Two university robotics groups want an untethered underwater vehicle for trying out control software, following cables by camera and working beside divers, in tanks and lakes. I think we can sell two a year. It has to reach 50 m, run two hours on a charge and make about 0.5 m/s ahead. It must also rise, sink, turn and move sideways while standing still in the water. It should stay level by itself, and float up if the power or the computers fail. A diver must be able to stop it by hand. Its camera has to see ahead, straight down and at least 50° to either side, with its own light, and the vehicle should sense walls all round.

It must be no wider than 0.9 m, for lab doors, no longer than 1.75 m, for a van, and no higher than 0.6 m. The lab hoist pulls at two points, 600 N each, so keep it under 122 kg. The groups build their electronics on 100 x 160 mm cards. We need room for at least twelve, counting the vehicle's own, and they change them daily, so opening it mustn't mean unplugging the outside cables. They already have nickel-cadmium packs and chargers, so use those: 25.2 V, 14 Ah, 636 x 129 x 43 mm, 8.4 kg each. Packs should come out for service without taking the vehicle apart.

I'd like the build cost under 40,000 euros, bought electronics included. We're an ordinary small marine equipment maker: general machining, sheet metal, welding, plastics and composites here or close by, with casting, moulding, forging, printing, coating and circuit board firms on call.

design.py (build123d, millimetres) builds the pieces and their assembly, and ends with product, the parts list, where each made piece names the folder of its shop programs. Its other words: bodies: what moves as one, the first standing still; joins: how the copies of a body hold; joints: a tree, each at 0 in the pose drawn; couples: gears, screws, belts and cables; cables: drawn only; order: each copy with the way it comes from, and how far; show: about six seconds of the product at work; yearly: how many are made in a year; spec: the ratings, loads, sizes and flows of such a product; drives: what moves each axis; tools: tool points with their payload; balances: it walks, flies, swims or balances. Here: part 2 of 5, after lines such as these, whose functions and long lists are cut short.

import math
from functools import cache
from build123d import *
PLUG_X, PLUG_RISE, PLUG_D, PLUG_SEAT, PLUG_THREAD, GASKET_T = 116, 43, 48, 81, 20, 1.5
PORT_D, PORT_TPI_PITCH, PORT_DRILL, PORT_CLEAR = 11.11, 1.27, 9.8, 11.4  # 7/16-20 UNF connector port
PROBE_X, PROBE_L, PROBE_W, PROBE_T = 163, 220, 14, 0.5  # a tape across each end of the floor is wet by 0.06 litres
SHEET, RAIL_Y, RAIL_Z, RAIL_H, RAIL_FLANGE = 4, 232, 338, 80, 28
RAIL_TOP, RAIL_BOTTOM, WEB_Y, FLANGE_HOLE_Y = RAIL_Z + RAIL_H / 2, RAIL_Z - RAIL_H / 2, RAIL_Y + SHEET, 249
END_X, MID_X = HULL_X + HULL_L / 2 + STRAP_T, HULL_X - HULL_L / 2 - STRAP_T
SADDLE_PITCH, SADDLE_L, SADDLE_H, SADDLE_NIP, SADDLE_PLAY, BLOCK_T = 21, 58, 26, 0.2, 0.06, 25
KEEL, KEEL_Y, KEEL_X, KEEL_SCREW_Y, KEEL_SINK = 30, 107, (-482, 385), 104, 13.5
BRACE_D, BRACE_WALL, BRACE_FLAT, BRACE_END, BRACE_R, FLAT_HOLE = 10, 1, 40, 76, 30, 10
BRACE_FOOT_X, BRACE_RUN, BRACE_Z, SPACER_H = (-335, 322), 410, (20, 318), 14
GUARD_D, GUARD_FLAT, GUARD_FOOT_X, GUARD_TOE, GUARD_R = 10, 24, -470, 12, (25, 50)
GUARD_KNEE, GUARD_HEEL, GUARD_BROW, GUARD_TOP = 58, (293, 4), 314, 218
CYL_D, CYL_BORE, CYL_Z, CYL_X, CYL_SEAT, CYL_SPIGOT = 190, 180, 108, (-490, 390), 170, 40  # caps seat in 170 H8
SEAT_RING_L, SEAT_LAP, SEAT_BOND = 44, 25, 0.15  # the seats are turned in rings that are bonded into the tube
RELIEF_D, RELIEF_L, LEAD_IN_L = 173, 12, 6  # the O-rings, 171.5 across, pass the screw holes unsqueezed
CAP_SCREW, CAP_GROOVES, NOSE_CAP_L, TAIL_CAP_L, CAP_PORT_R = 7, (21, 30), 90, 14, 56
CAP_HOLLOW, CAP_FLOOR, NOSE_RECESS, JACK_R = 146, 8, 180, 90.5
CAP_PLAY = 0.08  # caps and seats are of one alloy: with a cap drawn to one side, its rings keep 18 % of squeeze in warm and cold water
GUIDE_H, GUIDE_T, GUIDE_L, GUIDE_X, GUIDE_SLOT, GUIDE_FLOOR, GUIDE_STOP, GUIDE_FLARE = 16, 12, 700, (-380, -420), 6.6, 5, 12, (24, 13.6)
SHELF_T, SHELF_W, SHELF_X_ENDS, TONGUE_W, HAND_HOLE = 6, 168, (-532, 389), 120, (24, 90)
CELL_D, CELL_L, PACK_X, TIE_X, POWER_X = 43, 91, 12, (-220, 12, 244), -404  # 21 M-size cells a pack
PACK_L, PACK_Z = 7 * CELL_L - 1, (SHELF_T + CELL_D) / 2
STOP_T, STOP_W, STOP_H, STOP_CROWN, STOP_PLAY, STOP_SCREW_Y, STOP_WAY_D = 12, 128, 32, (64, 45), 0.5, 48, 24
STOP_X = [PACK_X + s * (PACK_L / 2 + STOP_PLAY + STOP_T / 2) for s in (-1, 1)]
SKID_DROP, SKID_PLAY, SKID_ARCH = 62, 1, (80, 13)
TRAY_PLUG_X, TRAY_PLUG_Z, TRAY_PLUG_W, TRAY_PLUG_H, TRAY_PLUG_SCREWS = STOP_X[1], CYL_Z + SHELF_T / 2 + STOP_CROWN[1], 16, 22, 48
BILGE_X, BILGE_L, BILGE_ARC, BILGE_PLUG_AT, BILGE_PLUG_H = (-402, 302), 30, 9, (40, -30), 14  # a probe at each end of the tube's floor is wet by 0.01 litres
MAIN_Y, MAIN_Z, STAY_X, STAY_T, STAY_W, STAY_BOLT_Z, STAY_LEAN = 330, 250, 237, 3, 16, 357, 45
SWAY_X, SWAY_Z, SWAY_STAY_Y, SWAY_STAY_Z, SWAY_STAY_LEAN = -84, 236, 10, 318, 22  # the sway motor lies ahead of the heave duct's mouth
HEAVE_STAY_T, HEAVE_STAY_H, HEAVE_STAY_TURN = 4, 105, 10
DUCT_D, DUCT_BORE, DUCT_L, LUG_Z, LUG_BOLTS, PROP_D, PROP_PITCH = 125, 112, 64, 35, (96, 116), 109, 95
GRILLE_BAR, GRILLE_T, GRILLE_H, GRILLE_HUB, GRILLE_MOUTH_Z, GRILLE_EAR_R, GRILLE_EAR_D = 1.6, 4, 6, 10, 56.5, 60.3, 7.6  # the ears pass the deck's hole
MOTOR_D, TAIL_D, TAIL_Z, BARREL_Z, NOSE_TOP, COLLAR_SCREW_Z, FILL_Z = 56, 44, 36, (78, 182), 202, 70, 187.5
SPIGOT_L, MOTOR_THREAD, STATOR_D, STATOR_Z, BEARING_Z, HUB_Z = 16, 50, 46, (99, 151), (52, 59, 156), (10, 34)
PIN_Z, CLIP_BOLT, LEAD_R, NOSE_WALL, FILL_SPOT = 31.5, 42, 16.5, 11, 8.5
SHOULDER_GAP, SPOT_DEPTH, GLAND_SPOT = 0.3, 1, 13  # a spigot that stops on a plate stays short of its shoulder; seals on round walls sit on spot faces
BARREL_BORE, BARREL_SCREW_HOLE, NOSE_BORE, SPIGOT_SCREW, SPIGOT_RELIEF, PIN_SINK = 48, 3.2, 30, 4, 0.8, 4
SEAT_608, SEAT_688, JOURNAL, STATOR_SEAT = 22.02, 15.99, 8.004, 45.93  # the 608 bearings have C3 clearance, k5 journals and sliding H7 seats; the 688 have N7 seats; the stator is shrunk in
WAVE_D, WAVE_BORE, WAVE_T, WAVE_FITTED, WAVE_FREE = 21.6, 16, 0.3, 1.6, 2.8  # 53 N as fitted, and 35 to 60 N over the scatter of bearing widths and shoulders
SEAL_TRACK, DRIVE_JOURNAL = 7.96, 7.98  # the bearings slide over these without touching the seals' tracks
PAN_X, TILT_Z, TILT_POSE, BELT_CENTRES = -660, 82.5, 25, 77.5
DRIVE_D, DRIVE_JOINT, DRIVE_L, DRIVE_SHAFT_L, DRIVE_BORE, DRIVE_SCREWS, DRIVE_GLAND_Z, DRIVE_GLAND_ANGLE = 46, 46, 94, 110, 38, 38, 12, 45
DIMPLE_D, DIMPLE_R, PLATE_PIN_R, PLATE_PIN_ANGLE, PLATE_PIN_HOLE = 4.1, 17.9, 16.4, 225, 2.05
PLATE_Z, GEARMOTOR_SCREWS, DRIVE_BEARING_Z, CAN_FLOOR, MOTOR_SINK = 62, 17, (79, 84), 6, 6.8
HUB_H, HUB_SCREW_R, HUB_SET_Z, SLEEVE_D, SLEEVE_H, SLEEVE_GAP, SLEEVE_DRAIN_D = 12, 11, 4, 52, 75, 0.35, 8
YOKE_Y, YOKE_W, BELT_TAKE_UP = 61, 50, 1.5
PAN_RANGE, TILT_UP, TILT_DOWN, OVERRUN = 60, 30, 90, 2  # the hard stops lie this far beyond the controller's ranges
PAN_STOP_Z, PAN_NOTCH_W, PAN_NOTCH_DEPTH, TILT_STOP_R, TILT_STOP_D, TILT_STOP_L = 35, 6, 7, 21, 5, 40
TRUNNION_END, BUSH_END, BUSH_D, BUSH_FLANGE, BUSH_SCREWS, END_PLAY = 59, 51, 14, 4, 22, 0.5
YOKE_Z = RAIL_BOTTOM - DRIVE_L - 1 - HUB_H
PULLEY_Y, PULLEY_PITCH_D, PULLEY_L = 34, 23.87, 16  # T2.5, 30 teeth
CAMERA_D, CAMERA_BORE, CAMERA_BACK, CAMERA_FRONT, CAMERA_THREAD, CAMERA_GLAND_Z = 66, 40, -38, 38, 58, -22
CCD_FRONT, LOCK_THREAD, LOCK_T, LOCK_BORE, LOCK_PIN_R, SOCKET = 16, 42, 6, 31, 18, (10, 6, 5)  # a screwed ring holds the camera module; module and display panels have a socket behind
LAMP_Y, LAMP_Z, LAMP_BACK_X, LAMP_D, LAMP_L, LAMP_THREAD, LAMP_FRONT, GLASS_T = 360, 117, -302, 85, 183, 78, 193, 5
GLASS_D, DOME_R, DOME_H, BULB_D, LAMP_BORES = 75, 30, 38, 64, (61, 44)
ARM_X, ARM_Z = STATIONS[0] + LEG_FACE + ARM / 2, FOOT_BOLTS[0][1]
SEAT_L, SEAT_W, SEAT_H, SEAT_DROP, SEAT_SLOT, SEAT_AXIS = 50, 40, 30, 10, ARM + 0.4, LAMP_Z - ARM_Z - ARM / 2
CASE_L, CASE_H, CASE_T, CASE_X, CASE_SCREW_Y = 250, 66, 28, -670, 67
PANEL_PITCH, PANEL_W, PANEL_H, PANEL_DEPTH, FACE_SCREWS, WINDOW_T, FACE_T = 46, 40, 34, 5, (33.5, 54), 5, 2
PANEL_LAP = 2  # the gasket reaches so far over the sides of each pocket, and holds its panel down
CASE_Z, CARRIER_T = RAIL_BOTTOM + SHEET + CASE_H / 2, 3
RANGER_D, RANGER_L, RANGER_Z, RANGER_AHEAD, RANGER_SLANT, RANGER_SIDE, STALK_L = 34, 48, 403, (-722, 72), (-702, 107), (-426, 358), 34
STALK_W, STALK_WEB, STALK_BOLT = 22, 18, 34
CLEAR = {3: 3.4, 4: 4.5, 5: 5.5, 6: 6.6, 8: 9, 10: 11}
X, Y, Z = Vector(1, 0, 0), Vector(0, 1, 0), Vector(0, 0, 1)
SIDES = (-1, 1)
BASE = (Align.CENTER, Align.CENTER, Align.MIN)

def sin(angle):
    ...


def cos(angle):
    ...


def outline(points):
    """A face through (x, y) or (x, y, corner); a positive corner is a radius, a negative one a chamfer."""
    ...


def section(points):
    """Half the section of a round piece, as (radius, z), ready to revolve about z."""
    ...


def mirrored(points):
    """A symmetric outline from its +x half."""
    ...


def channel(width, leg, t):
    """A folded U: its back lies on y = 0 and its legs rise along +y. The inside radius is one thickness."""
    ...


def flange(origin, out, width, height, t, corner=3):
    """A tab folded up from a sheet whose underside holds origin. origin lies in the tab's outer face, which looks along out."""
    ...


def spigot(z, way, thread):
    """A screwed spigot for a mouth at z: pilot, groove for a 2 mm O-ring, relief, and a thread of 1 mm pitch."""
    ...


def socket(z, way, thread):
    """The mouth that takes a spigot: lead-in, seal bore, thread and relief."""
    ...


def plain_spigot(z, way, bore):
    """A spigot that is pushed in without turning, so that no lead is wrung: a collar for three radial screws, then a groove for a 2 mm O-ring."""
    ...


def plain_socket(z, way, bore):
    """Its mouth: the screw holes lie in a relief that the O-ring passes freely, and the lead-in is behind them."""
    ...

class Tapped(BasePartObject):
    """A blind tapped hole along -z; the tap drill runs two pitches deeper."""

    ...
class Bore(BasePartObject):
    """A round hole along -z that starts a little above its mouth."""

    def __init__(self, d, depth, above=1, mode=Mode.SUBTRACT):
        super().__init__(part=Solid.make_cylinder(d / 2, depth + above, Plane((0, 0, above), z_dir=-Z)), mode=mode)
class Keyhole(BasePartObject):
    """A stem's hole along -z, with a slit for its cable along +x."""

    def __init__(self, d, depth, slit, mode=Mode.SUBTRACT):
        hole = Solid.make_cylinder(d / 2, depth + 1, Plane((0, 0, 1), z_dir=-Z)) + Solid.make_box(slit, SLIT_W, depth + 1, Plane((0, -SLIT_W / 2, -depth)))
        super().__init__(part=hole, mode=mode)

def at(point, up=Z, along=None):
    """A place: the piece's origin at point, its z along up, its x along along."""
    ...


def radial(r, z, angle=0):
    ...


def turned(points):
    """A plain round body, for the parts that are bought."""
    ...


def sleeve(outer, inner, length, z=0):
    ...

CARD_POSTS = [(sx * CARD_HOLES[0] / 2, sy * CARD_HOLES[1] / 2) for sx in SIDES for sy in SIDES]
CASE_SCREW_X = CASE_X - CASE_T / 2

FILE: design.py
def bent_rod(corners, d, flat_t, flat_w, flat_l, wall=0):
    """A rod or tube bent in the xy plane through (x, y, radius), with both ends pressed flat and drilled."""
    points = [Vector(x, y) for x, y, *r in corners]
    tips = [(points[0], (points[1] - points[0]).normalized()), (points[-1], (points[-2] - points[-1]).normalized())]
    roots = [tip + way * (flat_l + 1.2 * d) for tip, way in tips]
    with BuildPart() as part:
        with BuildLine() as path:
            FilletPolyline(roots[0], *points[1:-1], roots[1], radius=[r for x, y, r in corners[1:-1]])
        with BuildSketch(Plane(roots[0], Z, tips[0][1])):
            Circle(d / 2)
            if wall:
                Circle(d / 2 - wall, mode=Mode.SUBTRACT)
        sweep(path=path.wire())
        for (tip, way), root in zip(tips, roots):
            with BuildSketch(Plane(tip, Z, way)):
                Rectangle(flat_w, flat_t)
            extrude(amount=flat_l)
            corner = math.degrees(math.atan2(flat_t, flat_w))
            turns = (-corner, corner, 180 - corner, 180 + corner, 360 - corner)
            rim = Face(Wire([Edge.make_circle(d / 2, Plane(root, Z, way), a, b) for a, b in zip(turns, turns[1:])]))
            loft([Face.make_rect(flat_w, flat_t, Plane(tip + way * flat_l, Z, way)), rim], ruled=True)
            with Locations(at(tip + way * FLAT_HOLE + Z.cross(way) * flat_t / 2, Z.cross(way))):
                Bore(CLEAR[6], flat_t)
    return part.part


BRACE_SPAN = math.hypot(BRACE_RUN, BRACE_Z[1] - BRACE_Z[0])
BRACE_STEP = RAIL_Y - (KEEL_Y + KEEL / 2) - SPACER_H - 2 * BRACE_WALL
BRACE_PATH = [(-FLAT_HOLE, 0), (BRACE_END - FLAT_HOLE, 0, BRACE_R), (BRACE_SPAN - BRACE_END + FLAT_HOLE, BRACE_STEP, BRACE_R), (BRACE_SPAN + FLAT_HOLE, BRACE_STEP)]
GUARD_FLAT_T = 0.4 * GUARD_D
GUARD_LOW, GUARD_HIGH = KEEL + GUARD_FLAT_T / 2, RAIL_BOTTOM + SHEET + SPACER_H + GUARD_FLAT_T / 2
GUARD_PATH = [(-FLAT_HOLE, GUARD_LOW), (GUARD_KNEE, GUARD_LOW, GUARD_R[0]), (*GUARD_HEEL, GUARD_R[0]), (GUARD_BROW, GUARD_HIGH, GUARD_R[1]), (GUARD_TOP - FLAT_HOLE, GUARD_HIGH)]


def make_brace():
    return bent_rod(BRACE_PATH, BRACE_D, 2 * BRACE_WALL, math.pi * (BRACE_D - BRACE_WALL) / 2 + BRACE_WALL, BRACE_FLAT, BRACE_WALL)


def make_bow_guard():
    return bent_rod(GUARD_PATH, GUARD_D, GUARD_FLAT_T, 1.96 * GUARD_D, GUARD_FLAT)


def make_spacer():
    with BuildPart() as part:
        revolve(section([(CLEAR[6] / 2, 0), (7, 0, -0.5), (7, SPACER_H, -0.5), (CLEAR[6] / 2, SPACER_H)]), Axis.Z)
    return part.part


# ---------------------------------------------------------------- battery cylinder

CYL_L = CYL_X[1] - CYL_X[0]
CAP_SCREW_ANGLES, JACK_ANGLES = (90, 210, 330), (30, 150, 270)
CAP_PORTS = {name: (r * cos(a), r * sin(a)) for name, r, a in (("thrusters", CAP_PORT_R, 18), ("stop", CAP_PORT_R, 54), ("control", CAP_PORT_R, 90), ("charger", CAP_PORT_R, 126), ("computers", CAP_PORT_R, 162),
                                                                ("vent", 22, 90), ("relief", CAP_PORT_R, 270))}
GUIDE_Y = math.sqrt((CYL_BORE / 2) ** 2 - (GUIDE_H / 2) ** 2) - 0.02


def make_battery_tube():
    with BuildPart() as part:
        with BuildSketch():
            Circle(CYL_D / 2)
            Circle(CYL_BORE / 2, mode=Mode.SUBTRACT)
        extrude(amount=CYL_L - 2 * SEAT_RING_L)
    return part.part


def make_seat_ring():
    """Takes a cap at z = 0. Its spigot is bonded into the tube with epoxy, and the water presses it onto its shoulder."""
    outer, lap, seat, relief, end = CYL_D / 2, CYL_BORE / 2 - SEAT_BOND, CYL_SEAT / 2, RELIEF_D / 2, -SEAT_RING_L - SEAT_LAP
    with BuildPart() as part:
        revolve(section([(outer, 0, -0.5), (outer, -SEAT_RING_L), (lap, -SEAT_RING_L), (lap, end, -0.8), (seat, end), (seat, -RELIEF_L - LEAD_IN_L), (relief, -RELIEF_L), (relief, 0, -0.5)]), Axis.Z)
        with Locations(*[radial(outer, -CAP_SCREW, a) for a in CAP_SCREW_ANGLES]):
            Bore(CLEAR[5], outer - seat)
    return part.part


def cap_blank(length, floor, edge):
    """The shoulder is z = 0 and the spigot points down: a collar for the screws, then two grooves for 3.53 cord."""
    fit, collar, root, step = (CYL_SEAT - CAP_PLAY) / 2, (RELIEF_D - CAP_PLAY) / 2 - 0.05, CYL_SEAT / 2 - 2.8, 0.5 - RELIEF_L
    grooves = [p for z in CAP_GROOVES for p in ((fit, -z), (root, -z), (root, -z - 4.8), (fit, -z - 4.8))]
    with BuildPart() as part:
        revolve(section([(0, length), (CYL_D / 2, length, edge), (CYL_D / 2, 0, -1), (collar, 0), (collar, step, -0.5), (fit, step), *grooves, (fit, -CYL_SPIGOT, -1), (CAP_HOLLOW / 2, -CYL_SPIGOT, -1), (CAP_HOLLOW / 2, length - floor), (0, length - floor)]), Axis.Z)
        with Locations(*[radial(collar, -CAP_SCREW, a) for a in CAP_SCREW_ANGLES]):
            Tapped(5, 8.5)
    return part.part


def make_nose_cap():
    """Recessed to the tube's wall ahead of its shoulder, so that it weighs 2.1 kg. It stays shut in service; for new O-rings it is pushed out from inside."""
    with BuildPart() as part:
        add(cap_blank(NOSE_CAP_L, CAP_FLOOR, 6))
        with Locations((0, 0, CAP_FLOOR)):
            Cylinder(NOSE_RECESS / 2, NOSE_CAP_L - 2 * CAP_FLOOR, align=BASE, mode=Mode.SUBTRACT)
    return part.part


def make_tail_cap():
    """With the vent open, three M5 screws in the rim's jack threads bear on the seat ring and draw the cap out."""
    with BuildPart() as part:
        add(cap_blank(TAIL_CAP_L, TAIL_CAP_L, 1.5))
        with Locations(*[(x, y, TAIL_CAP_L) for x, y in CAP_PORTS.values()]):
            Bore(PORT_D, TAIL_CAP_L)
        with Locations(*[(JACK_R * cos(a), JACK_R * sin(a), TAIL_CAP_L) for a in JACK_ANGLES]):
            Bore(5, TAIL_CAP_L)
    return part.part


def make_tray_guide():
    """Its slot is flared at the mouth and blind at the far end. The two guides are staggered, so that the tray goes home only one way round."""
    slot, (flare, mouth) = GUIDE_SLOT / 2, GUIDE_FLARE
    with BuildPart() as part:
        Box(GUIDE_H, GUIDE_T, GUIDE_L, align=(Align.CENTER, Align.MIN, Align.MIN))
        extrude(Plane.XZ.offset(-GUIDE_T) * outline(mirrored([(slot, GUIDE_STOP - slot, slot), (slot, GUIDE_L - flare), (mouth / 2, GUIDE_L)])), GUIDE_T - GUIDE_FLOOR, mode=Mode.SUBTRACT)
    return part.part


TIE_Y, TIE_W, TIE_T, PACK_LEAD_AT = 1.5 * CELL_D + 2.25, 9, 1.6, (-337, -66)
TRAY_PLUG_HOLES = [(TRAY_PLUG_X, s * TRAY_PLUG_SCREWS / 2) for s in SIDES]
STOP_HOLES = [(x, s * STOP_SCREW_Y) for x in STOP_X for s in SIDES]


def make_battery_tray():
    """Carries packs and power board out as one, by a hand hole at each end. Its shoulders stop in the guides and on the tail cap. Drawn in the vehicle's x and y."""
    (front, back), heel, wide, narrow = SHELF_X_ENDS, CYL_X[1] - CYL_SPIGOT - 1, SHELF_W / 2, TONGUE_W / 2
    edges = [[(front, s * narrow, 10), (x + GUIDE_STOP - 0.5, s * narrow, 3), (x + GUIDE_STOP - 0.5, s * wide, -4), (heel, s * wide, 2), (heel, s * narrow, 3), (back, s * narrow, 10)] for s, x in zip(SIDES, GUIDE_X)]
    with BuildPart() as part:
        with BuildSketch():
            add(outline(edges[0] + edges[1][::-1]))
            with Locations((front + HAND_HOLE[0], 0), (back - HAND_HOLE[0], 0)):
                RectangleRounded(*HAND_HOLE, 10, mode=Mode.SUBTRACT)
            with Locations(*[(x, s * TIE_Y) for x in TIE_X for s in SIDES]):
                Rectangle(TIE_W + 0.4, 4.5, mode=Mode.SUBTRACT)
            with Locations(PACK_LEAD_AT):
                SlotOverall(26, 18, mode=Mode.SUBTRACT)
        extrude(amount=SHELF_T / 2, both=True)
        with Locations(*[(POWER_X + x, y, SHELF_T / 2) for x, y in CARD_POSTS]):
            Bore(3, SHELF_T)
        with Locations(*[(x, y, SHELF_T / 2) for x, y in STOP_HOLES]):
            Bore(CLEAR[5], SHELF_T)
    return part.part


def make_pack_stop():
    """Stands on the tray across an end of the upper pack."""
    low, half, (crown, rise) = SHELF_T / 2, STOP_W / 2, STOP_CROWN
    with BuildPart() as part:
        extrude(outline(mirrored([(half, low, 1), (half, low + STOP_H, 4), (crown / 2, low + STOP_H, 3), (crown / 2, low + rise, 2)])), STOP_T / 2, both=True)
        with Locations(*[at((s * STOP_SCREW_Y, low + STOP_H, 0), Y) for s in SIDES]):
            Bore(CLEAR[5], STOP_H)
        with Locations(*[at((y, low + rise, 0), Y) for x, y in TRAY_PLUG_HOLES]):
            Tapped(3, 9)
    return part.part


def make_tray_skid():
    """Stops an end of the lower pack. The tray stands on its two feet on a bench, and their round flanks carry it through the seal bore until its shoulders are in the guides."""
    with BuildPart() as part:
        with BuildSketch():
            add(outline(mirrored([(STOP_W / 2, -SKID_DROP), (STOP_W / 2, -SHELF_T / 2, 1)])))
            Circle(CYL_SEAT / 2 - SKID_PLAY, mode=Mode.INTERSECT)
            with Locations((0, -SKID_DROP)):
                RectangleRounded(SKID_ARCH[0], 2 * SKID_ARCH[1], 8, mode=Mode.SUBTRACT)  # clears the bilge probes' lead
            with Locations((0, -PACK_Z)):
                Circle(STOP_WAY_D / 2, mode=Mode.SUBTRACT)  # passes the lower pack's plug
        extrude(amount=STOP_T / 2, both=True)
        with Locations(*[at((s * STOP_SCREW_Y, -SHELF_T / 2, 0), Y) for s in SIDES]):
            Tapped(5, 14)
    return part.part


def make_bilge_probe():
    """Bought: a tape that lies on the tube's floor, lower than the seal bore. z is the cylinder's axis."""
    with BuildPart() as part:
        with BuildSketch(Plane.XZ.rotated((0, 0, -BILGE_ARC / 2))):
            with Locations(((CYL_BORE - PROBE_T) / 2, 0)):
                Rectangle(PROBE_T, BILGE_L)
        revolve(axis=Axis.Z, revolution_arc=BILGE_ARC)
    return part.part


def make_bilge_plug():
    """Bought: a keyed socket on a self-adhesive foot, with the plug of the probes' lead in it."""
    with BuildPart() as part:
        Box(16, 16, 1.5, align=BASE)
        Box(8, 6, BILGE_PLUG_H, align=BASE)
    return part.part


def make_tray_plug():
    """Bought: a keyed socket on a foot, with the plug of the tail cap's leads in it."""
    with BuildPart() as part:
        Box(TRAY_PLUG_W, TRAY_PLUG_SCREWS + 10, 3, align=BASE)
        Box(TRAY_PLUG_W, TRAY_PLUG_SCREWS - 8, TRAY_PLUG_H, align=BASE)
        with Locations(*[(0, y, 3) for x, y in TRAY_PLUG_HOLES]):
            Bore(CLEAR[3], 3)
    return part.part


def make_battery_pack():
    with BuildPart() as part:
        Box(7 * CELL_L - 4, 2 * CELL_D, CELL_D - 12)
        with GridLocations(CELL_L, CELL_D, 7, 3):
            Cylinder(CELL_D / 2 - 0.01, CELL_L - 1, rotation=(0, 90, 0))
    return part.part


def make_pack_tie():
    with BuildPart() as part:
        with BuildSketch():
            RectangleRounded(3 * CELL_D + 2 * TIE_T, 2 * CELL_D + SHELF_T + 2 * TIE_T, CELL_D / 2 + TIE_T)
            RectangleRounded(3 * CELL_D, 2 * CELL_D + SHELF_T, CELL_D / 2, mode=Mode.SUBTRACT)
        extrude(amount=TIE_W / 2, both=True)
    return part.part


# ---------------------------------------------------------------- thruster

COLLAR_ANGLES = (60, 180, 300)
TAIL_END, CARRIER_Z = BARREL_Z[0] + SPIGOT_L, (BEARING_Z[2], BARREL_Z[1] - SPIGOT_L)
GRILLE_SPOTS = [(GRILLE_EAR_R * cos(a), GRILLE_EAR_R * sin(a)) for a in COLLAR_ANGLES]


def grille_sketch(inner, outer, rings):
    """Round bars with equal gaps between two radii, on nine spokes that reach 1 into the walls."""
    step = (outer - inner + GRILLE_BAR) / (rings + 1)
    with BuildSketch() as sketch:
        for k in range(rings, 0, -1):
            Circle(inner + k * step)
            Circle(inner + k * step - GRILLE_BAR, mode=Mode.SUBTRACT)
        with PolarLocations((inner + outer) / 2, 9):
            Rectangle(outer - inner + 2, GRILLE_BAR)
    return sketch.sketch


def make_duct():
    """Nozzle, three struts, the collar that holds the motor, bars across the mouth, three bosses for the outlet's grille, and a lug along +x."""
    outer, bore, collar_top = DUCT_D / 2, DUCT_BORE / 2, BARREL_Z[0] - 2
    with BuildPart() as part:
        revolve(section([(bore, 0, 0.8), (bore + 2.5, 0, 0.8), (outer, DUCT_L - 24, 80), (outer, DUCT_L, 1.8), (outer - 3.7, DUCT_L, 1.8), (bore, DUCT_L - 20, 60)]), Axis.Z)
        with BuildSketch(Plane.XY.offset(DUCT_L - 18)):
            with PolarLocations((bore + TAIL_D / 2) / 2 + 3, 3):
                Rectangle(bore - TAIL_D / 2 + 1, 5)
        extrude(amount=15)
        revolve(section([(TAIL_D / 2 + 0.1, DUCT_L - 20), (TAIL_D / 2 + 4, DUCT_L - 20), (MOTOR_D / 2, DUCT_L - 8), (MOTOR_D / 2, collar_top), (TAIL_D / 2 + 0.1, collar_top, -0.6)]), Axis.Z)
        extrude(Pos(0, 0, GRILLE_MOUTH_Z) * grille_sketch(MOTOR_D / 2, bore + 2, 3), GRILLE_T)
        with Locations(*[(x, y, 0) for x, y in GRILLE_SPOTS]):
            Cylinder(GRILLE_EAR_D / 2, 10, align=BASE)
        with Locations(*[at((x, y, 0), -Z) for x, y in GRILLE_SPOTS]):
            Tapped(3, 7)
        extrude(Pos(0, 0, LUG_Z) * outline([(outer - 2.5, -11), (LUG_BOLTS[1] + 10, -11, 8), (LUG_BOLTS[1] + 10, 11, 8), (outer - 2.5, 11)]), BLOCK_T)
        with Locations(*[(r, 0, LUG_Z + BLOCK_T) for r in LUG_BOLTS]):
            Bore(CLEAR[6], BLOCK_T)
        with Locations(*[radial(MOTOR_D / 2 - 1.5, COLLAR_SCREW_Z, a) for a in COLLAR_ANGLES]):
            Bore(CLEAR[4], 6)
            Bore(8.4, 0, above=3)
    return part.part


def make_outlet_grille():
    """Screwed on the duct's trailing edge; its bars stay 2 clear of the shaft's tip."""
    bore = DUCT_BORE / 2
    with BuildPart() as part:
        with BuildSketch(Plane.XY.offset(-GRILLE_H)):
            Circle(bore + 2.5)
            with Locations(*GRILLE_SPOTS):
                Circle(GRILLE_EAR_D / 2)
            Circle(bore, mode=Mode.SUBTRACT)
        extrude(amount=GRILLE_H)
        extrude(Pos(0, 0, -GRILLE_H) * grille_sketch(GRILLE_HUB, bore, 4), GRILLE_T)
        with Locations((0, 0, -GRILLE_H)):
            Cylinder(GRILLE_HUB, GRILLE_T, align=BASE)
        with Locations(*[(x, y, 0) for x, y in GRILLE_SPOTS]):
            Bore(CLEAR[3], GRILLE_H)
    return part.part


def make_propeller():
    middle = sum(HUB_Z) / 2
    with BuildPart() as blade:
        for r, chord, thick in ((9, 17, 4.4), (22, 25, 3.8), (35, 34, 3), (46, 33, 2.4), (PROP_D / 2 - 1, 16, 2)):
            with BuildSketch(Plane.YZ.offset(r)):
                with Locations((0, middle)):
                    Ellipse(chord / 2, thick / 2, rotation=math.degrees(math.atan(PROP_PITCH / (2 * math.pi * r))))
        loft()
    with BuildPart() as part:
        revolve(section([(0, HUB_Z[0]), (9, HUB_Z[0]), (12.5, HUB_Z[0] + 6, 8), (12.5, HUB_Z[1]), (0, HUB_Z[1])]), Axis.Z)
        with PolarLocations(0, 3):
            add(blade.part)
        with Locations((0, 0, HUB_Z[1])):
            Bore(8.3, HUB_Z[1] - HUB_Z[0])
        with Locations((0, 0, PIN_Z - 1.5)):
            Box(21, 3.3, 5, align=BASE, mode=Mode.SUBTRACT)  # takes the cross pin
    return part.part


def make_thruster_tail():
    """Holds the shaft seal and the pair of 608 bearings, which locates the shaft: their outer rings slide in, with retaining compound."""
    z = BARREL_Z[0]
    outside = [(13, TAIL_Z), (TAIL_D / 2, TAIL_Z + 12), (TAIL_D / 2, z - 2), (MOTOR_D / 2, z - 2, -0.3), (MOTOR_D / 2, z, -0.3), *spigot(z, 1, MOTOR_THREAD)]
    inside = [(11.5, TAIL_END, -0.5), (11.5, BEARING_Z[1] + 8), (SEAT_608 / 2, BEARING_Z[1] + 7), (SEAT_608 / 2, BEARING_Z[0]), (8.5, BEARING_Z[0]), (8.5, BEARING_Z[0] - 2), (6, BEARING_Z[0] - 2), (6, TAIL_Z + 7), (8, TAIL_Z + 7), (8, TAIL_Z, -0.5)]
    with BuildPart() as part:
        revolve(section(outside + inside), Axis.Z)
        with Locations(*[radial(TAIL_D / 2, COLLAR_SCREW_Z, a) for a in COLLAR_ANGLES]):
            Tapped(4, 7)
    return part.part


def make_thruster_barrel():
    """Screwed onto the tail, with a pin spanner in the screw holes of each."""
    low, high = BARREL_Z
    seat = [(STATOR_D / 2 - 2, TAIL_END + 2), (STATOR_D / 2 - 2, STATOR_Z[0]), (STATOR_SEAT / 2, STATOR_Z[0]), (STATOR_SEAT / 2, CARRIER_Z[0], -0.4), (BARREL_BORE / 2, CARRIER_Z[0])]
    with BuildPart() as part:
        revolve(section([(MOTOR_D / 2, high, -0.3), (MOTOR_D / 2, low, -0.3), *socket(low, 1, MOTOR_THREAD), *seat, *plain_socket(high, -1, BARREL_BORE)[::-1]]), Axis.Z)
        with Locations(*[radial(MOTOR_D / 2, high - SPIGOT_SCREW, a) for a in COLLAR_ANGLES]):
            Bore(BARREL_SCREW_HOLE, 5)
    return part.part


WAVE_Z, BALL_CIRCLE, BALL_D = BEARING_Z[2] + 7, 15, 4


def make_608_inner_ring():
    """Bought, with its raceway."""
    with BuildPart() as part:
        add(sleeve(12.5, 8, 7))
        with Locations((0, 0, 3.5)):
            Torus(BALL_CIRCLE / 2, BALL_D / 2 + 0.05, mode=Mode.SUBTRACT)
    return part.part


def make_608_outer_ring():
    """Bought. The row of balls, which holds the two rings together, is drawn as a bead on this ring"""
    with BuildPart() as part:
        revolve(section([(6.55, 0), (11, 0, -0.3), (11, 7, -0.3), (6.55, 7)]), Axis.Z)
        with Locations((0, 0, 3.5)):
            Torus(BALL_CIRCLE / 2, BALL_D / 2)
    return part.part


def make_wave_washer():
    """Bought: three waves, drawn 0.1 into the bearing's outer ring and into the carrier's lip."""
    height = WAVE_FITTED + 0.2 - WAVE_T
    corners = [(WAVE_BORE / 2, -WAVE_T / 2), (WAVE_D / 2, -WAVE_T / 2), (WAVE_D / 2, WAVE_T / 2), (WAVE_BORE / 2, WAVE_T / 2)]
    with BuildPart() as half_wave:
        loft([Pos(0, 0, WAVE_FITTED / 2 + height / 2 * cos(3 * a)) * Rot(0, 0, a) * section(corners) for a in range(0, 61, 10)])
    with BuildPart() as part:
        with PolarLocations(0, 3):
            add([half_wave.part, half_wave.part.mirror(Plane.XZ)])
    return part.part


def make_bearing_carrier():
    """The front bearing's outer ring slides in it. A wave washer behind the lip presses the shaft onto the tail's pair, with more than thrust and water push it forward."""
    (low, high), lip = CARRIER_Z, WAVE_Z + WAVE_FITTED
    with BuildPart() as part:
        revolve(section([(SEAT_608 / 2, low, -0.4), (BARREL_BORE / 2 - 0.03, low, -0.5), (BARREL_BORE / 2 - 0.03, high, -0.5), (8.5, high), (8.5, lip), (SEAT_608 / 2, lip)]), Axis.Z)
        with Locations(*[(s * LEAD_R, 0, high) for s in SIDES]):
            Bore(6, high - low)  # leads and oil
    return part.part


def make_thruster_nose():
    """Shuts the bearing carrier in. The motor is filled to nine tenths with oil, so that the oil has room to swell."""
    z, floor = BARREL_Z[1], NOSE_TOP - NOSE_WALL
    inside = [(20.5, z - SPIGOT_L, -0.4), (20.5, z - 9), (NOSE_BORE / 2, z - 9, -1), (NOSE_BORE / 2, floor), (PORT_D / 2, floor)]
    with BuildPart() as part:
        revolve(section([(PORT_D / 2, NOSE_TOP), (MOTOR_D / 2, NOSE_TOP, 10), (MOTOR_D / 2, z + SHOULDER_GAP, -0.3), *plain_spigot(z, -1, BARREL_BORE), *inside]), Axis.Z)
        with Locations(radial(MOTOR_D / 2, FILL_Z)):
            Bore(FILL_SPOT, SPOT_DEPTH)
            Bore(4, (MOTOR_D - NOSE_BORE) / 2 + 1)
        with Locations(*[radial(BARREL_BORE / 2 + SPIGOT_RELIEF, z - SPIGOT_SCREW, a) for a in COLLAR_ANGLES]):
            Tapped(3, 5.7)
    return part.part


SHAFT_THREAD_Z, PROP_WASHER_T = (0, 11), 1.6


def make_propeller_shaft():
    (tip, runout), pair, front = SHAFT_THREAD_Z, BEARING_Z[1] + 7, BEARING_Z[2]
    with BuildPart() as part:
        revolve(section([(0, tip), (3, tip, -0.7), (3, runout), (2.3, runout), (2.3, runout + 2), (SEAL_TRACK / 2, runout + 2, -0.7), (SEAL_TRACK / 2, BEARING_Z[0] - 2), (JOURNAL / 2, BEARING_Z[0] - 1), (JOURNAL / 2, pair), (6, pair, -0.3), (6, STATOR_Z[0]), (4.98, STATOR_Z[0]), (4.98, front, -0.2), (JOURNAL / 2, front), (JOURNAL / 2, front + 8, -0.5), (0, front + 8)]), Axis.Z)
        with Locations(*[radial(SEAL_TRACK / 2, PIN_Z, a) for a in (0, 180)]):
            CounterSinkHole(1.5, PIN_SINK / 2, SEAL_TRACK, 90)  # chamfered, since the seal's lip passes it
    return part.part


CLIP_T = 1.5


def stay(web, bolt, lean):
    """A strip from a motor's clip up to a web at x = web, where its bolt is at y = bolt. Drawn about the motor's axis."""
    on = lambda run, lift: (lift * cos(lean) - run * sin(lean), lift * sin(lean) + run * cos(lean))
    knee = lambda x, lift: on((lift * cos(lean) - x) / sin(lean), lift)
    with BuildPart() as part:
        extrude(outline([on(CLIP_BOLT - 9, CLIP_T), on(CLIP_BOLT - 9, CLIP_T + STAY_T), (*knee(web + STAY_T, CLIP_T + STAY_T), STAY_T), (web + STAY_T, bolt + 10), (web, bolt + 10), (*knee(web, CLIP_T), 2 * STAY_T)]), STAY_W / 2, both=True)
        with Locations(at((*on(CLIP_BOLT, CLIP_T + STAY_T), 0), (cos(lean), sin(lean), 0)), at((web + STAY_T, bolt, 0), X)):
            Bore(CLEAR[5], STAY_T)
    return part.part


def make_thruster_stay():
    return stay(WEB_Y - MAIN_Y, STAY_BOLT_Z - MAIN_Z, STAY_LEAN)


def make_sway_stay():
    return stay(SHEET - MID_X - SWAY_X, SWAY_STAY_Z - SWAY_Z, SWAY_STAY_LEAN)


def make_heave_stay():
    """Stands on the heave duct's lug, edge on to the jet, and holds the motor's clip. z is the motor's axis."""
    t, top, inner, outer = HEAVE_STAY_T, HEAVE_STAY_H + 9, LUG_BOLTS[0] - 12, LUG_BOLTS[1] + 8
    back, toe = -CLIP_T - t, 30
    blade = outline([(inner, -1), (outer, -1), (outer, 28, 20), (CLIP_BOLT + 12, top, 8), (CLIP_BOLT - 9, top, 4), (CLIP_BOLT - 9, top - 20, 8), (inner, 24, 10)])
    with BuildPart() as part:
        extrude(Plane.YZ * outline([(toe, 0), (toe, t), (-CLIP_T, t, t), (-CLIP_T, top), (back, top), (back, 0, 2 * t)]), outer)
        extrude(Plane.XZ * blade, toe, both=True, mode=Mode.INTERSECT)
        with Locations(*[(r * cos(HEAVE_STAY_TURN), r * sin(HEAVE_STAY_TURN), t) for r in LUG_BOLTS]):
            Bore(CLEAR[6], t)
        with Locations(at((CLIP_BOLT, back, HEAVE_STAY_H), -Y)):
            Bore(CLEAR[5], t)
    return part.part


def make_motor_clip():
    with BuildPart() as part:
        with BuildSketch():
            Circle(MOTOR_D / 2 + CLIP_T)
            Rectangle(CLIP_BOLT + 8, 2 * CLIP_T, align=(Align.MIN, Align.CENTER))
            Circle(MOTOR_D / 2, mode=Mode.SUBTRACT)
        extrude(amount=STAY_W / 2, both=True)
        with Locations(at((CLIP_BOLT, CLIP_T, 0), Y)):
            Bore(CLEAR[5], 2 * CLIP_T)
    return part.part


# ---------------------------------------------------------------- camera

GEARMOTOR_D, GEARMOTOR_L, SHAFT_SCREW_Z, SHAFT_FLAT, WIPER_FLAT, WIPER_Z = 25, 43, 69.5, 3.5, 4.5, DRIVE_BEARING_Z[0] - 4.5


CAN_SCREW_Z, CAN_SCREW_ANGLES, HUB_PIN_Z = DRIVE_JOINT + SPIGOT_SCREW, (90, 210, 330), DRIVE_L + 1 + HUB_H - HUB_SET_Z
PLATE_PIN_AT = (PLATE_PIN_R * cos(PLATE_PIN_ANGLE), PLATE_PIN_R * sin(PLATE_PIN_ANGLE))


def make_drive_can():
    """Three set screws in the nose's wall reach into its flat-bottomed dimples."""
    with BuildPart() as part:
        revolve(section([(0, 0), (DRIVE_D / 2, 0, -0.5), (DRIVE_D / 2, DRIVE_JOINT - SHOULDER_GAP, -0.3), *plain_spigot(DRIVE_JOINT, 1, DRIVE_BORE), (15, PLATE_Z, -0.3), (15, CAN_FLOOR), (0, CAN_FLOOR)]), Axis.Z)
        with Locations(*[at((0, s * DRIVE_SCREWS / 2, 0), -Z) for s in SIDES]):
            Tapped(4, 10)
        with Locations(radial(DRIVE_D / 2, DRIVE_GLAND_Z, DRIVE_GLAND_ANGLE)):
            Bore(GLAND_SPOT, SPOT_DEPTH)
            Bore(8, 10)
        with Locations(*[radial(DIMPLE_R, CAN_SCREW_Z, a) for a in CAN_SCREW_ANGLES]):
            Bore(DIMPLE_D, 0, above=3)
        with Locations(radial(DRIVE_D / 2, PAN_STOP_Z, 180)):
            Tapped(3, 4.8)
    return part.part


def make_drive_nose():
    """Holds potentiometer, two 688 bearings and the shaft seal. A dowel keys the motor plate, and the can shuts it in."""
    first, last, ledge = DRIVE_BEARING_Z[0], DRIVE_BEARING_Z[1] + 5, PLATE_Z + 4
    inside = [(DRIVE_BORE / 2, ledge), (14.5, ledge), (14.5, PLATE_Z + 11), (12, PLATE_Z + 11, -0.3), (12, first), (SEAT_688 / 2, first, -0.3), (SEAT_688 / 2, last), (6.5, last), (6.5, DRIVE_L - 4), (7, DRIVE_L - 4), (7, DRIVE_L, -0.3)]
    with BuildPart() as part:
        revolve(section([(DRIVE_D / 2, DRIVE_L, -0.5), (DRIVE_D / 2, DRIVE_JOINT, -0.3), *plain_socket(DRIVE_JOINT, 1, DRIVE_BORE), *inside]), Axis.Z)
        with Locations(*[radial(DRIVE_D / 2, CAN_SCREW_Z, a) for a in CAN_SCREW_ANGLES]):
            Bore(4, 5)
        with Locations(*[(0, s * DRIVE_SCREWS / 2, DRIVE_L) for s in SIDES]):
            Tapped(4, 9.5)
        with Locations(at((*PLATE_PIN_AT, ledge), -Z)):
            Bore(2, 5.5, above=0)
    return part.part


def make_motor_plate():
    rim = DRIVE_BORE / 2 - 0.03
    with BuildPart() as part:
        revolve(section([(3.55, PLATE_Z), (rim, PLATE_Z, -0.4), (rim, PLATE_Z + 4, -0.4), (3.55, PLATE_Z + 4)]), Axis.Z)
        with Locations(*[(0, s * GEARMOTOR_SCREWS / 2, PLATE_Z + 4) for s in SIDES]):
            CounterSinkHole(CLEAR[3] / 2, MOTOR_SINK / 2, 4, 90)
        with Locations((13.5 * cos(DRIVE_GLAND_ANGLE), 13.5 * sin(DRIVE_GLAND_ANGLE), PLATE_Z + 4)):
            Bore(4, 4)  # potentiometer leads
        with Locations((*PLATE_PIN_AT, PLATE_Z + 4)):
            Bore(PLATE_PIN_HOLE, 4)
    return part.part

def make_drive_shaft():
    """Slides into its bearings with retaining compound, so that nothing is pressed through the gearmotor. The head's weight hangs on its shoulder."""
    start, shoulder, r = PLATE_Z + 4.5, DRIVE_BEARING_Z[0], DRIVE_JOURNAL / 2
    with BuildPart() as part:
        revolve(section([(2, start), (6, start, -0.3), (6, shoulder - 5.5), (5, shoulder - 5.5), (5, shoulder, -0.2), (r, shoulder), (r, DRIVE_SHAFT_L, -0.5), (0, DRIVE_SHAFT_L), (0, start + 10), (2, start + 10)]), Axis.Z)
        with Locations(radial(6, SHAFT_SCREW_Z)):
            Bore(3, 6)
        with Locations((SHAFT_FLAT, 0, DRIVE_L + 2), (WIPER_FLAT, 0, WIPER_Z - 0.5)):
            Box(2, 8, DRIVE_SHAFT_L, align=(Align.MIN, Align.CENTER, Align.MIN), mode=Mode.SUBTRACT)
        with Locations(*[radial(r, HUB_PIN_Z, 90 * s) for s in SIDES]):
            CounterSinkHole(1.5, PIN_SINK / 2, DRIVE_JOURNAL, 90)
    return part.part


HUB_SCREWS = [(HUB_SCREW_R * cos(a), HUB_SCREW_R * sin(a)) for a in (60, 180, 300)]
PAN_NOTCH_R, PAN_NOTCH_ARC = (SLEEVE_D / 2 + DRIVE_D / 2 + SLEEVE_GAP) / 2, PAN_RANGE + OVERRUN


def make_yoke_hub():
    """Hangs on the pan shaft by a cross pin; the set screw takes out the play. Its sleeve runs clear round the pan drive, and lands on it when the camera
    is pushed, before the shaft can bend. The ends of the notch in its rim are the pan's hard stops."""
    outer, bore, floor = SLEEVE_D / 2, DRIVE_D / 2 + SLEEVE_GAP, 2 * HUB_SET_Z
    with BuildPart() as part:
        revolve(section([(4.01, 0, -0.3), (16, 0, -0.5), (16, floor), (outer, floor, -0.5), (outer, SLEEVE_H, -0.5), (bore, SLEEVE_H, -0.8), (bore, HUB_H), (4.01, HUB_H)]), Axis.Z)
        with Locations(*[(x, y, HUB_H) for x, y in HUB_SCREWS]):
            Bore(4, HUB_H)
        with Locations(radial(16, HUB_SET_Z)):
            Bore(4, 14)
        with Locations(radial(16, HUB_SET_Z, 90)):
            Bore(3, 33)
        with Locations(*[radial(outer, HUB_H + 4.5, a) for a in (0, 120, 240)]):
            Bore(SLEEVE_DRAIN_D, 4)  # drains, through which the sleeve is rinsed
        with BuildSketch(Plane.XY.offset(SLEEVE_H)):
            SlotArc(Edge.make_circle(PAN_NOTCH_R, start_angle=180 - PAN_NOTCH_ARC, end_angle=180 + PAN_NOTCH_ARC), PAN_NOTCH_W)
        extrude(amount=-PAN_NOTCH_DEPTH, mode=Mode.SUBTRACT)
    return part.part


def make_yoke():
    """Its top is z = 0 on the pan axis, and its cheeks hang down. The tilt drive is screwed to both, and two edges of the port cheek are the tilt's hard stops."""
    half, drop, drive, side = YOKE_Y + SHEET, YOKE_Z - TILT_Z, YOKE_Z - TILT_Z - BELT_CENTRES, YOKE_W / 2
    pin, up, down, horn = TILT_STOP_D / 2, TILT_UP + OVERRUN, TILT_DOWN + OVERRUN, TILT_STOP_R + 5
    upper = lambda x: (x, (pin - x * sin(up)) / cos(up) - drop)
    lower = lambda z: ((pin + z * cos(down)) / sin(down), z - drop)
    edge = [(side, 1), (side, -drive - 20, 15), (15, -drop + 15, 15)]
    plain = outline(mirrored([*edge, (15, -drop - 15, 14)]))
    horned = outline([*edge, (15, -drop - horn, 8), (*lower(-horn), 1), (*lower(-15), 2), (-15, -drop - 15, 14), (*upper(-15), 1), (*upper(-side), 3), (-side, 1)])
    with BuildPart() as blank:
        extrude(Plane.XZ * plain, -half - 1)
        extrude(Plane.XZ * horned, half + 1)
    with BuildPart() as part:
        extrude(Plane((0, 0, 0), Y, -X) * channel(2 * half, drop + horn + 1, SHEET), side, both=True)
        add(blank.part, mode=Mode.INTERSECT)
        Bore(8.4, SHEET)
        with Locations(*HUB_SCREWS):
            Bore(CLEAR[4], SHEET)
        with Locations(*[at((0, s * half, -drop), Y * s) for s in SIDES]):
            Bore(BUSH_D, SHEET)
        with Locations(*[at((k * BUSH_SCREWS / 2, s * half, -drop), Y * s) for s in SIDES for k in SIDES]):
            Bore(3, SHEET)
        with BuildSketch(Plane.XZ):
            with Locations(*[(s * DRIVE_SCREWS / 2, -drive) for s in SIDES]):
                SlotCenterToCenter(2 * BELT_TAKE_UP, CLEAR[4], rotation=90)  # the tilt drive slides up to tighten the belt
        extrude(amount=half, both=True, mode=Mode.SUBTRACT)
    return part.part


DRIVE_SPACER_L = 2 * YOKE_Y - DRIVE_L


def make_drive_spacer():
    """Carries the belt's pull from the tilt drive's nose into the port cheek."""
    with BuildPart() as part:
        revolve(section([(CLEAR[4] / 2, 0), (4, 0, -0.3), (4, DRIVE_SPACER_L, -0.3), (CLEAR[4] / 2, DRIVE_SPACER_L)]), Axis.Z)
    return part.part


BUSH_SEAT, BUSH_FLOOR = YOKE_Y + SHEET, TRUNNION_END + END_PLAY


def make_trunnion_bush():
    """Reaches in through the cheek; with both taken out, camera and belt come away downward. z runs out from the camera's axis."""
    fit, top = BUSH_D / 2 - 0.03, BUSH_SEAT + BUSH_FLANGE
    with BuildPart() as part:
        revolve(section([(4.05, BUSH_END, -0.5), (fit, BUSH_END, -0.5), (fit, BUSH_SEAT), (15, BUSH_SEAT), (15, top, -0.4), (1.5, top), (1.5, BUSH_FLOOR), (4.05, BUSH_FLOOR)]), Axis.Z)
        with Locations(*[(s * BUSH_SCREWS / 2, 0, top) for s in SIDES]):
            Bore(CLEAR[3], BUSH_FLANGE)
    return part.part


def make_trunnion():
    """z runs out from the camera's axis; the tip is pressed into the housing."""
    wall = CAMERA_D / 2
    with BuildPart() as part:
        revolve(section([(0, wall - 8), (3.015, wall - 8, -0.5), (3.015, wall), (3.99, wall, -0.3), (3.99, TRUNNION_END, -0.5), (0, TRUNNION_END)]), Axis.Z)
    return part.part


CAMERA_SHOULDER, CAMERA_FLOOR, CCD_BACK, WINDOW_D, CAMERA_WINDOW_T = CAMERA_FRONT - 10, CAMERA_BACK + 7, CAMERA_BACK + 24, 54, 5
LOCK_THREAD_Z = (CCD_FRONT + LOCK_T + 2, CCD_FRONT - 2)


def make_camera_housing():
    """z points where the camera looks; the tilt axis is y."""
    r, male, bore = CAMERA_D / 2, CAMERA_THREAD / 2, CAMERA_BORE / 2
    front = [(r, CAMERA_SHOULDER, -0.3), (male - 0.8, CAMERA_SHOULDER), (male - 0.8, CAMERA_SHOULDER + 2), (male, CAMERA_SHOULDER + 2), (male, CAMERA_FRONT - 1.5, -0.7), (bore + 3, CAMERA_FRONT - 1.5), (bore + 3, CAMERA_FRONT)]
    lock, (start, end) = LOCK_THREAD / 2, LOCK_THREAD_Z
    mouth = [(lock + 0.3, CAMERA_FRONT, -0.3), (lock + 0.3, start), (lock, start), (lock, end), (lock + 0.3, end), (lock + 0.3, end - 2), (bore, end - 2)]
    with BuildPart() as part:
        revolve(section([(0, CAMERA_BACK), (r, CAMERA_BACK, 9), *front, *mouth, (bore, CCD_BACK), (bore - 3, CCD_BACK), (bore - 3, CAMERA_FLOOR), (0, CAMERA_FLOOR)]), Axis.Z)
        with Locations(*[radial(r, 0, 90 * s) for s in SIDES]):
            Bore(6, 9)
        with Locations(radial(r, TILT_STOP_R, -90)):
            Bore(TILT_STOP_D, 9)
        with Locations(radial(r, CAMERA_GLAND_Z, 90)):
            Bore(GLAND_SPOT, SPOT_DEPTH)
            Bore(8, 18)
    return part.part


def make_camera_ring():
    """Screwed in with a pin spanner once the picture stands upright."""
    top = CCD_FRONT + LOCK_T
    with BuildPart() as part:
        revolve(section([(LOCK_BORE / 2, CCD_FRONT), (LOCK_THREAD / 2, CCD_FRONT, -0.7), (LOCK_THREAD / 2, top, -0.7), (LOCK_BORE / 2, top)]), Axis.Z)
        with Locations(*[(s * LOCK_PIN_R, 0, top) for s in SIDES]):
            Bore(2, 3)
    return part.part


def make_ccd_camera():
    r = CAMERA_BORE / 2 - 0.05
    with BuildPart() as part:
        revolve(section([(0, CCD_BACK), (r, CCD_BACK, -0.5), (r, CCD_FRONT), (12, CCD_FRONT), (12, 24), (15, 26), (15, 36), (11, 36), (0, 33)]), Axis.Z)
        with Locations(at((0, 0, CCD_BACK), -Z)):
            Box(*SOCKET, align=BASE)
    return part.part


def make_camera_window():
    with BuildPart() as part:
        with BuildSketch(Plane.XY.offset(CAMERA_FRONT)):
            Circle(WINDOW_D / 2)
        extrude(amount=CAMERA_WINDOW_T)
    return part.part


def make_camera_bezel():
    female, lip = CAMERA_THREAD / 2, CAMERA_FRONT + CAMERA_WINDOW_T
    inside = [(female, CAMERA_SHOULDER + 0.5, -0.3), (female, CAMERA_FRONT - 1), (female + 0.3, CAMERA_FRONT - 1), (female + 0.3, CAMERA_FRONT + 1), (WINDOW_D / 2 + 0.4, CAMERA_FRONT + 1), (WINDOW_D / 2 + 0.4, lip), (22, lip), (22, lip + 3, -1)]
    with BuildPart() as part:
        revolve(section([(CAMERA_D / 2, lip + 3, 2), (CAMERA_D / 2, CAMERA_SHOULDER + 0.5, -0.3), *inside]), Axis.Z)
    return part.part


def make_pulley():
    """Bought. Pulley and belt are toothed; the teeth are not drawn"""
    r = PULLEY_PITCH_D / 2 - 0.25
    with BuildPart() as part:
        revolve(section([(4, 0), (10, 0), (10, 7), (14, 7), (14, 8), (r, 8), (r, PULLEY_L - 1), (14, PULLEY_L - 1), (14, PULLEY_L), (4, PULLEY_L)]), Axis.Z)
        with Locations(radial(10, 3.5)):
            Bore(4, 8)
    return part.part


def make_belt():
    with BuildPart() as part:
        with BuildSketch():
            SlotCenterToCenter(BELT_CENTRES, PULLEY_PITCH_D + 1.5)
            SlotCenterToCenter(BELT_CENTRES, PULLEY_PITCH_D - 0.5, mode=Mode.SUBTRACT)
        extrude(amount=3, both=True)
    return part.part


def make_gearmotor():
    with BuildPart() as part:
        revolve(section([(0, PLATE_Z - GEARMOTOR_L), (12.2, PLATE_Z - GEARMOTOR_L, 1), (12.2, PLATE_Z - 21), (GEARMOTOR_D / 2, PLATE_Z - 21), (GEARMOTOR_D / 2, PLATE_Z), (3.5, PLATE_Z), (3.5, PLATE_Z + 2.5), (2.05, PLATE_Z + 2.5), (2.05, PLATE_Z - 8), (0, PLATE_Z - 8)]), Axis.Z)
        with Locations(*[(0, s * GEARMOTOR_SCREWS / 2, PLATE_Z) for s in SIDES]):
            Bore(3, 6, above=0)
    return part.part


def make_wiper():
    with BuildPart() as part:
        add(sleeve(13, 10, 4, WIPER_Z))
        with Locations((WIPER_FLAT + 0.5, 0, WIPER_Z)):
            Box(1, 5, 4, align=BASE)
    return part.part


def make_gearmotor_shaft():
    with BuildPart() as part:
        revolve(section([(0, PLATE_Z - 8), (2, PLATE_Z - 8), (2, PLATE_Z + 12), (0, PLATE_Z + 12)]), Axis.Z)
        with Locations((1.5, 0, PLATE_Z + 4)):
            Box(1, 4, 9, align=(Align.MIN, Align.CENTER, Align.MIN), mode=Mode.SUBTRACT)
    return part.part


# ---------------------------------------------------------------- lamps, display, rangers

LAMP_SCREW_Z, GASKET_SQUEEZED = LAMP_BACK_X - ARM_X, 1.25
LAMP_LIP, LAMP_FLOORS, BULB_Z = LAMP_FRONT + GLASS_T + 2 * GASKET_SQUEEZED, (LAMP_SCREW_Z + 10, 17), 95


def make_lamp_body():
    """z points forward; the foot's screw comes from -x."""
    r, male, rim, (bore, neck) = LAMP_D / 2, LAMP_THREAD / 2, BULB_D / 2 + 0.2, (d / 2 for d in LAMP_BORES)
    outside = [(PORT_D / 2, 0), (r, 0, 14), (r, LAMP_L, -0.4), (male - 1.1, LAMP_L), (male - 1.1, LAMP_L + 3), (male, LAMP_L + 3), (male, LAMP_FRONT, -1)]
    inside = [(rim, LAMP_FRONT), (rim, LAMP_FRONT - 3), (bore, LAMP_FRONT - 3), (bore, LAMP_FLOORS[0]), (neck, LAMP_FLOORS[0]), (neck, LAMP_FLOORS[1]), (PORT_D / 2, LAMP_FLOORS[1])]
    with BuildPart() as part:
        revolve(section(outside + inside), Axis.Z)
        with Locations(radial(r, LAMP_SCREW_Z, 180)):
            Tapped(8, 13)
    return part.part


def make_lamp_bezel():
    female, start = LAMP_THREAD / 2, LAMP_L + 0.5
    inside = [(female, start, -0.4), (female, LAMP_FRONT), (female + 0.3, LAMP_FRONT), (female + 0.3, LAMP_FRONT + 3), (GLASS_D / 2 + 0.2, LAMP_FRONT + 3), (GLASS_D / 2 + 0.2, LAMP_LIP), (DOME_R + 1.5, LAMP_LIP), (DOME_R + 1.5, LAMP_LIP + 3, -1)]
    with BuildPart() as part:
        revolve(section([(LAMP_D / 2, LAMP_LIP + 3, 2), (LAMP_D / 2, start, -0.4), *inside]), Axis.Z)
    return part.part


def make_lamp_gasket():
    with BuildPart() as part:
        with BuildSketch():
            Circle(GLASS_D / 2)
            Circle(DOME_R + 0.5, mode=Mode.SUBTRACT)
        extrude(amount=GASKET_T / 2, both=True)
    return part.part


def make_lamp_glass():
    return turned([(0, DOME_H), (DOME_R, DOME_H, DOME_R), (DOME_R, GLASS_T), (GLASS_D / 2, GLASS_T), (GLASS_D / 2, 0), (DOME_R - 4, 0), (DOME_R - 4, DOME_H - 4, DOME_R - 4), (0, DOME_H - 4)])


def make_reflector_bulb():
    rim, face = BULB_D / 2, LAMP_FRONT - 0.12
    return turned([(0, BULB_Z), (18, BULB_Z, 3), (18, 135), (15, 135), (17, 150), (rim - 2, 178, 20), (rim - 2, LAMP_FRONT - 3), (rim, LAMP_FRONT - 3), (rim, face), (0, face)])


def make_lamp_saddle():
    """Straddles the arm, whose top is z = 0, and cups the lamp, which lies along x."""
    with BuildPart() as part:
        with Locations((0, 0, -SEAT_DROP)):
            Box(SEAT_L, SEAT_W, SEAT_H, align=BASE)
        Box(SEAT_SLOT, SEAT_W, SEAT_H, align=(Align.CENTER, Align.CENTER, Align.MAX), mode=Mode.SUBTRACT)
        with Locations((0, 0, SEAT_AXIS)):
            Cylinder(LAMP_D / 2, SEAT_L, rotation=(0, 90, 0), mode=Mode.SUBTRACT)
        Hole(CLEAR[8] / 2)
    return part.part


PANELS = [(k - 2) * PANEL_PITCH for k in range(5)]
FACE_HOLES = [((k - 3.5) * FACE_SCREWS[0], s * FACE_SCREWS[1] / 2) for k in range(8) for s in SIDES]
PANEL_R, FACE_TAP, WIREWAY_L = 3.5, 7, 4 * PANEL_PITCH + PANEL_W - 2
WIREWAY_W, WIREWAY_DEPTH, CASE_GLAND_Y, CASE_GASKET_T, CASE_GASKET_SQUEEZED = 12, 20, 56, 1, 0.8


def make_display_case():
    """Its front is z = 0, x runs across the vehicle, y up."""
    with BuildPart() as part:
        with BuildSketch():
            RectangleRounded(CASE_L, CASE_H, 4)
        extrude(amount=-CASE_T)
        with BuildSketch():
            with Locations(*[(x, 0) for x in PANELS]):
                RectangleRounded(PANEL_W, PANEL_H, PANEL_R)
        extrude(amount=-PANEL_DEPTH, mode=Mode.SUBTRACT)
        with BuildSketch():
            SlotOverall(WIREWAY_L, WIREWAY_W)
        extrude(amount=-WIREWAY_DEPTH, mode=Mode.SUBTRACT)
        with Locations(*FACE_HOLES):
            Tapped(3, FACE_TAP)
        with Locations(*[at((sx * CASE_SCREW_Y, sy * CASE_H / 2, -CASE_T / 2), Y * sy) for sx in SIDES for sy in SIDES]):
            Tapped(4, 10.5)
        with Locations(at((-CASE_GLAND_Y, 0, -CASE_T), -Z)):
            Bore(8, CASE_T - WIREWAY_DEPTH)
    return part.part


def display_layer(thickness, windows=()):
    with BuildPart() as part:
        with BuildSketch():
            RectangleRounded(CASE_L, CASE_H - 1, 4)
            for x, width, height in windows:
                with Locations((x, 0)):
                    RectangleRounded(width, height, 2, mode=Mode.SUBTRACT)
            with Locations(*FACE_HOLES):
                Circle(CLEAR[3] / 2, mode=Mode.SUBTRACT)
        extrude(amount=thickness)
    return part.part


def make_display_gasket():
    return display_layer(CASE_GASKET_T, [(x, PANEL_W - 2 * PANEL_LAP, PANEL_H + 4) for x in PANELS])


def make_display_window():
    return display_layer(WINDOW_T)


def make_display_face():
    return display_layer(FACE_T, [(x, PANEL_W, PANEL_H) for x in PANELS])


CARRIER_BASE = CASE_Z + CASE_H / 2
RANGER_TABS = [(Vector(x, s * y, 0), way) for s in SIDES for (x, y), way in ((RANGER_AHEAD, -X), (RANGER_SLANT, Vector(-cos(45), s * sin(45), 0)))]


def make_ranger_carrier():
    """Four tabs for the bow rangers. Drawn in the vehicle's x and y; its underside is z = 0."""
    width, rise = 26, RANGER_Z - CARRIER_BASE
    roots = [origin - way * 2 * CARRIER_T + Z.cross(way) * s * width / 2 for origin, way in RANGER_TABS[2:] for s in (1, -1)]
    half = [(roots[0].X + 4, roots[0].Y - 4), *[(p.X, p.Y) for p in roots], (CASE_X, roots[-1].Y - 8)]
    with BuildPart() as part:
        extrude(outline(half + [(x, -y) for x, y in reversed(half)]), CARRIER_T)
        add([flange(origin, way, width, rise + width / 2, CARRIER_T, 10) for origin, way in RANGER_TABS])
        with Locations(*[at(origin + Z * rise, way, Z) for origin, way in RANGER_TABS]):
            Keyhole(CLEAR[10], CARRIER_T, width)
        with Locations(*[(CASE_SCREW_X, s * CASE_SCREW_Y, CARRIER_T) for s in SIDES]):
            Bore(CLEAR[4], CARRIER_T)
    return part.part


def make_ranger_stalk():
    """A folded Z that stands a side ranger off the rail, with room under it for the nut and for the cable's bend. z is the ranger's axis."""
    t, web, tip, toe = CARRIER_T, STALK_WEB, -13, STALK_BOLT + 12
    with BuildPart() as part:
        extrude(Plane.XZ * outline([(tip, STALK_L), (web, STALK_L, 2 * t), (web, t, t), (toe, t), (toe, 0), (web - t, 0, 2 * t), (web - t, STALK_L - t, t), (tip, STALK_L - t)]), STALK_W / 2, both=True)
        with Locations(at((0, 0, STALK_L), Z, -X)):
            Keyhole(CLEAR[10], t, STALK_W)
        with Locations((STALK_BOLT, 0, t)):
            Bore(CLEAR[6], t)
    return part.part
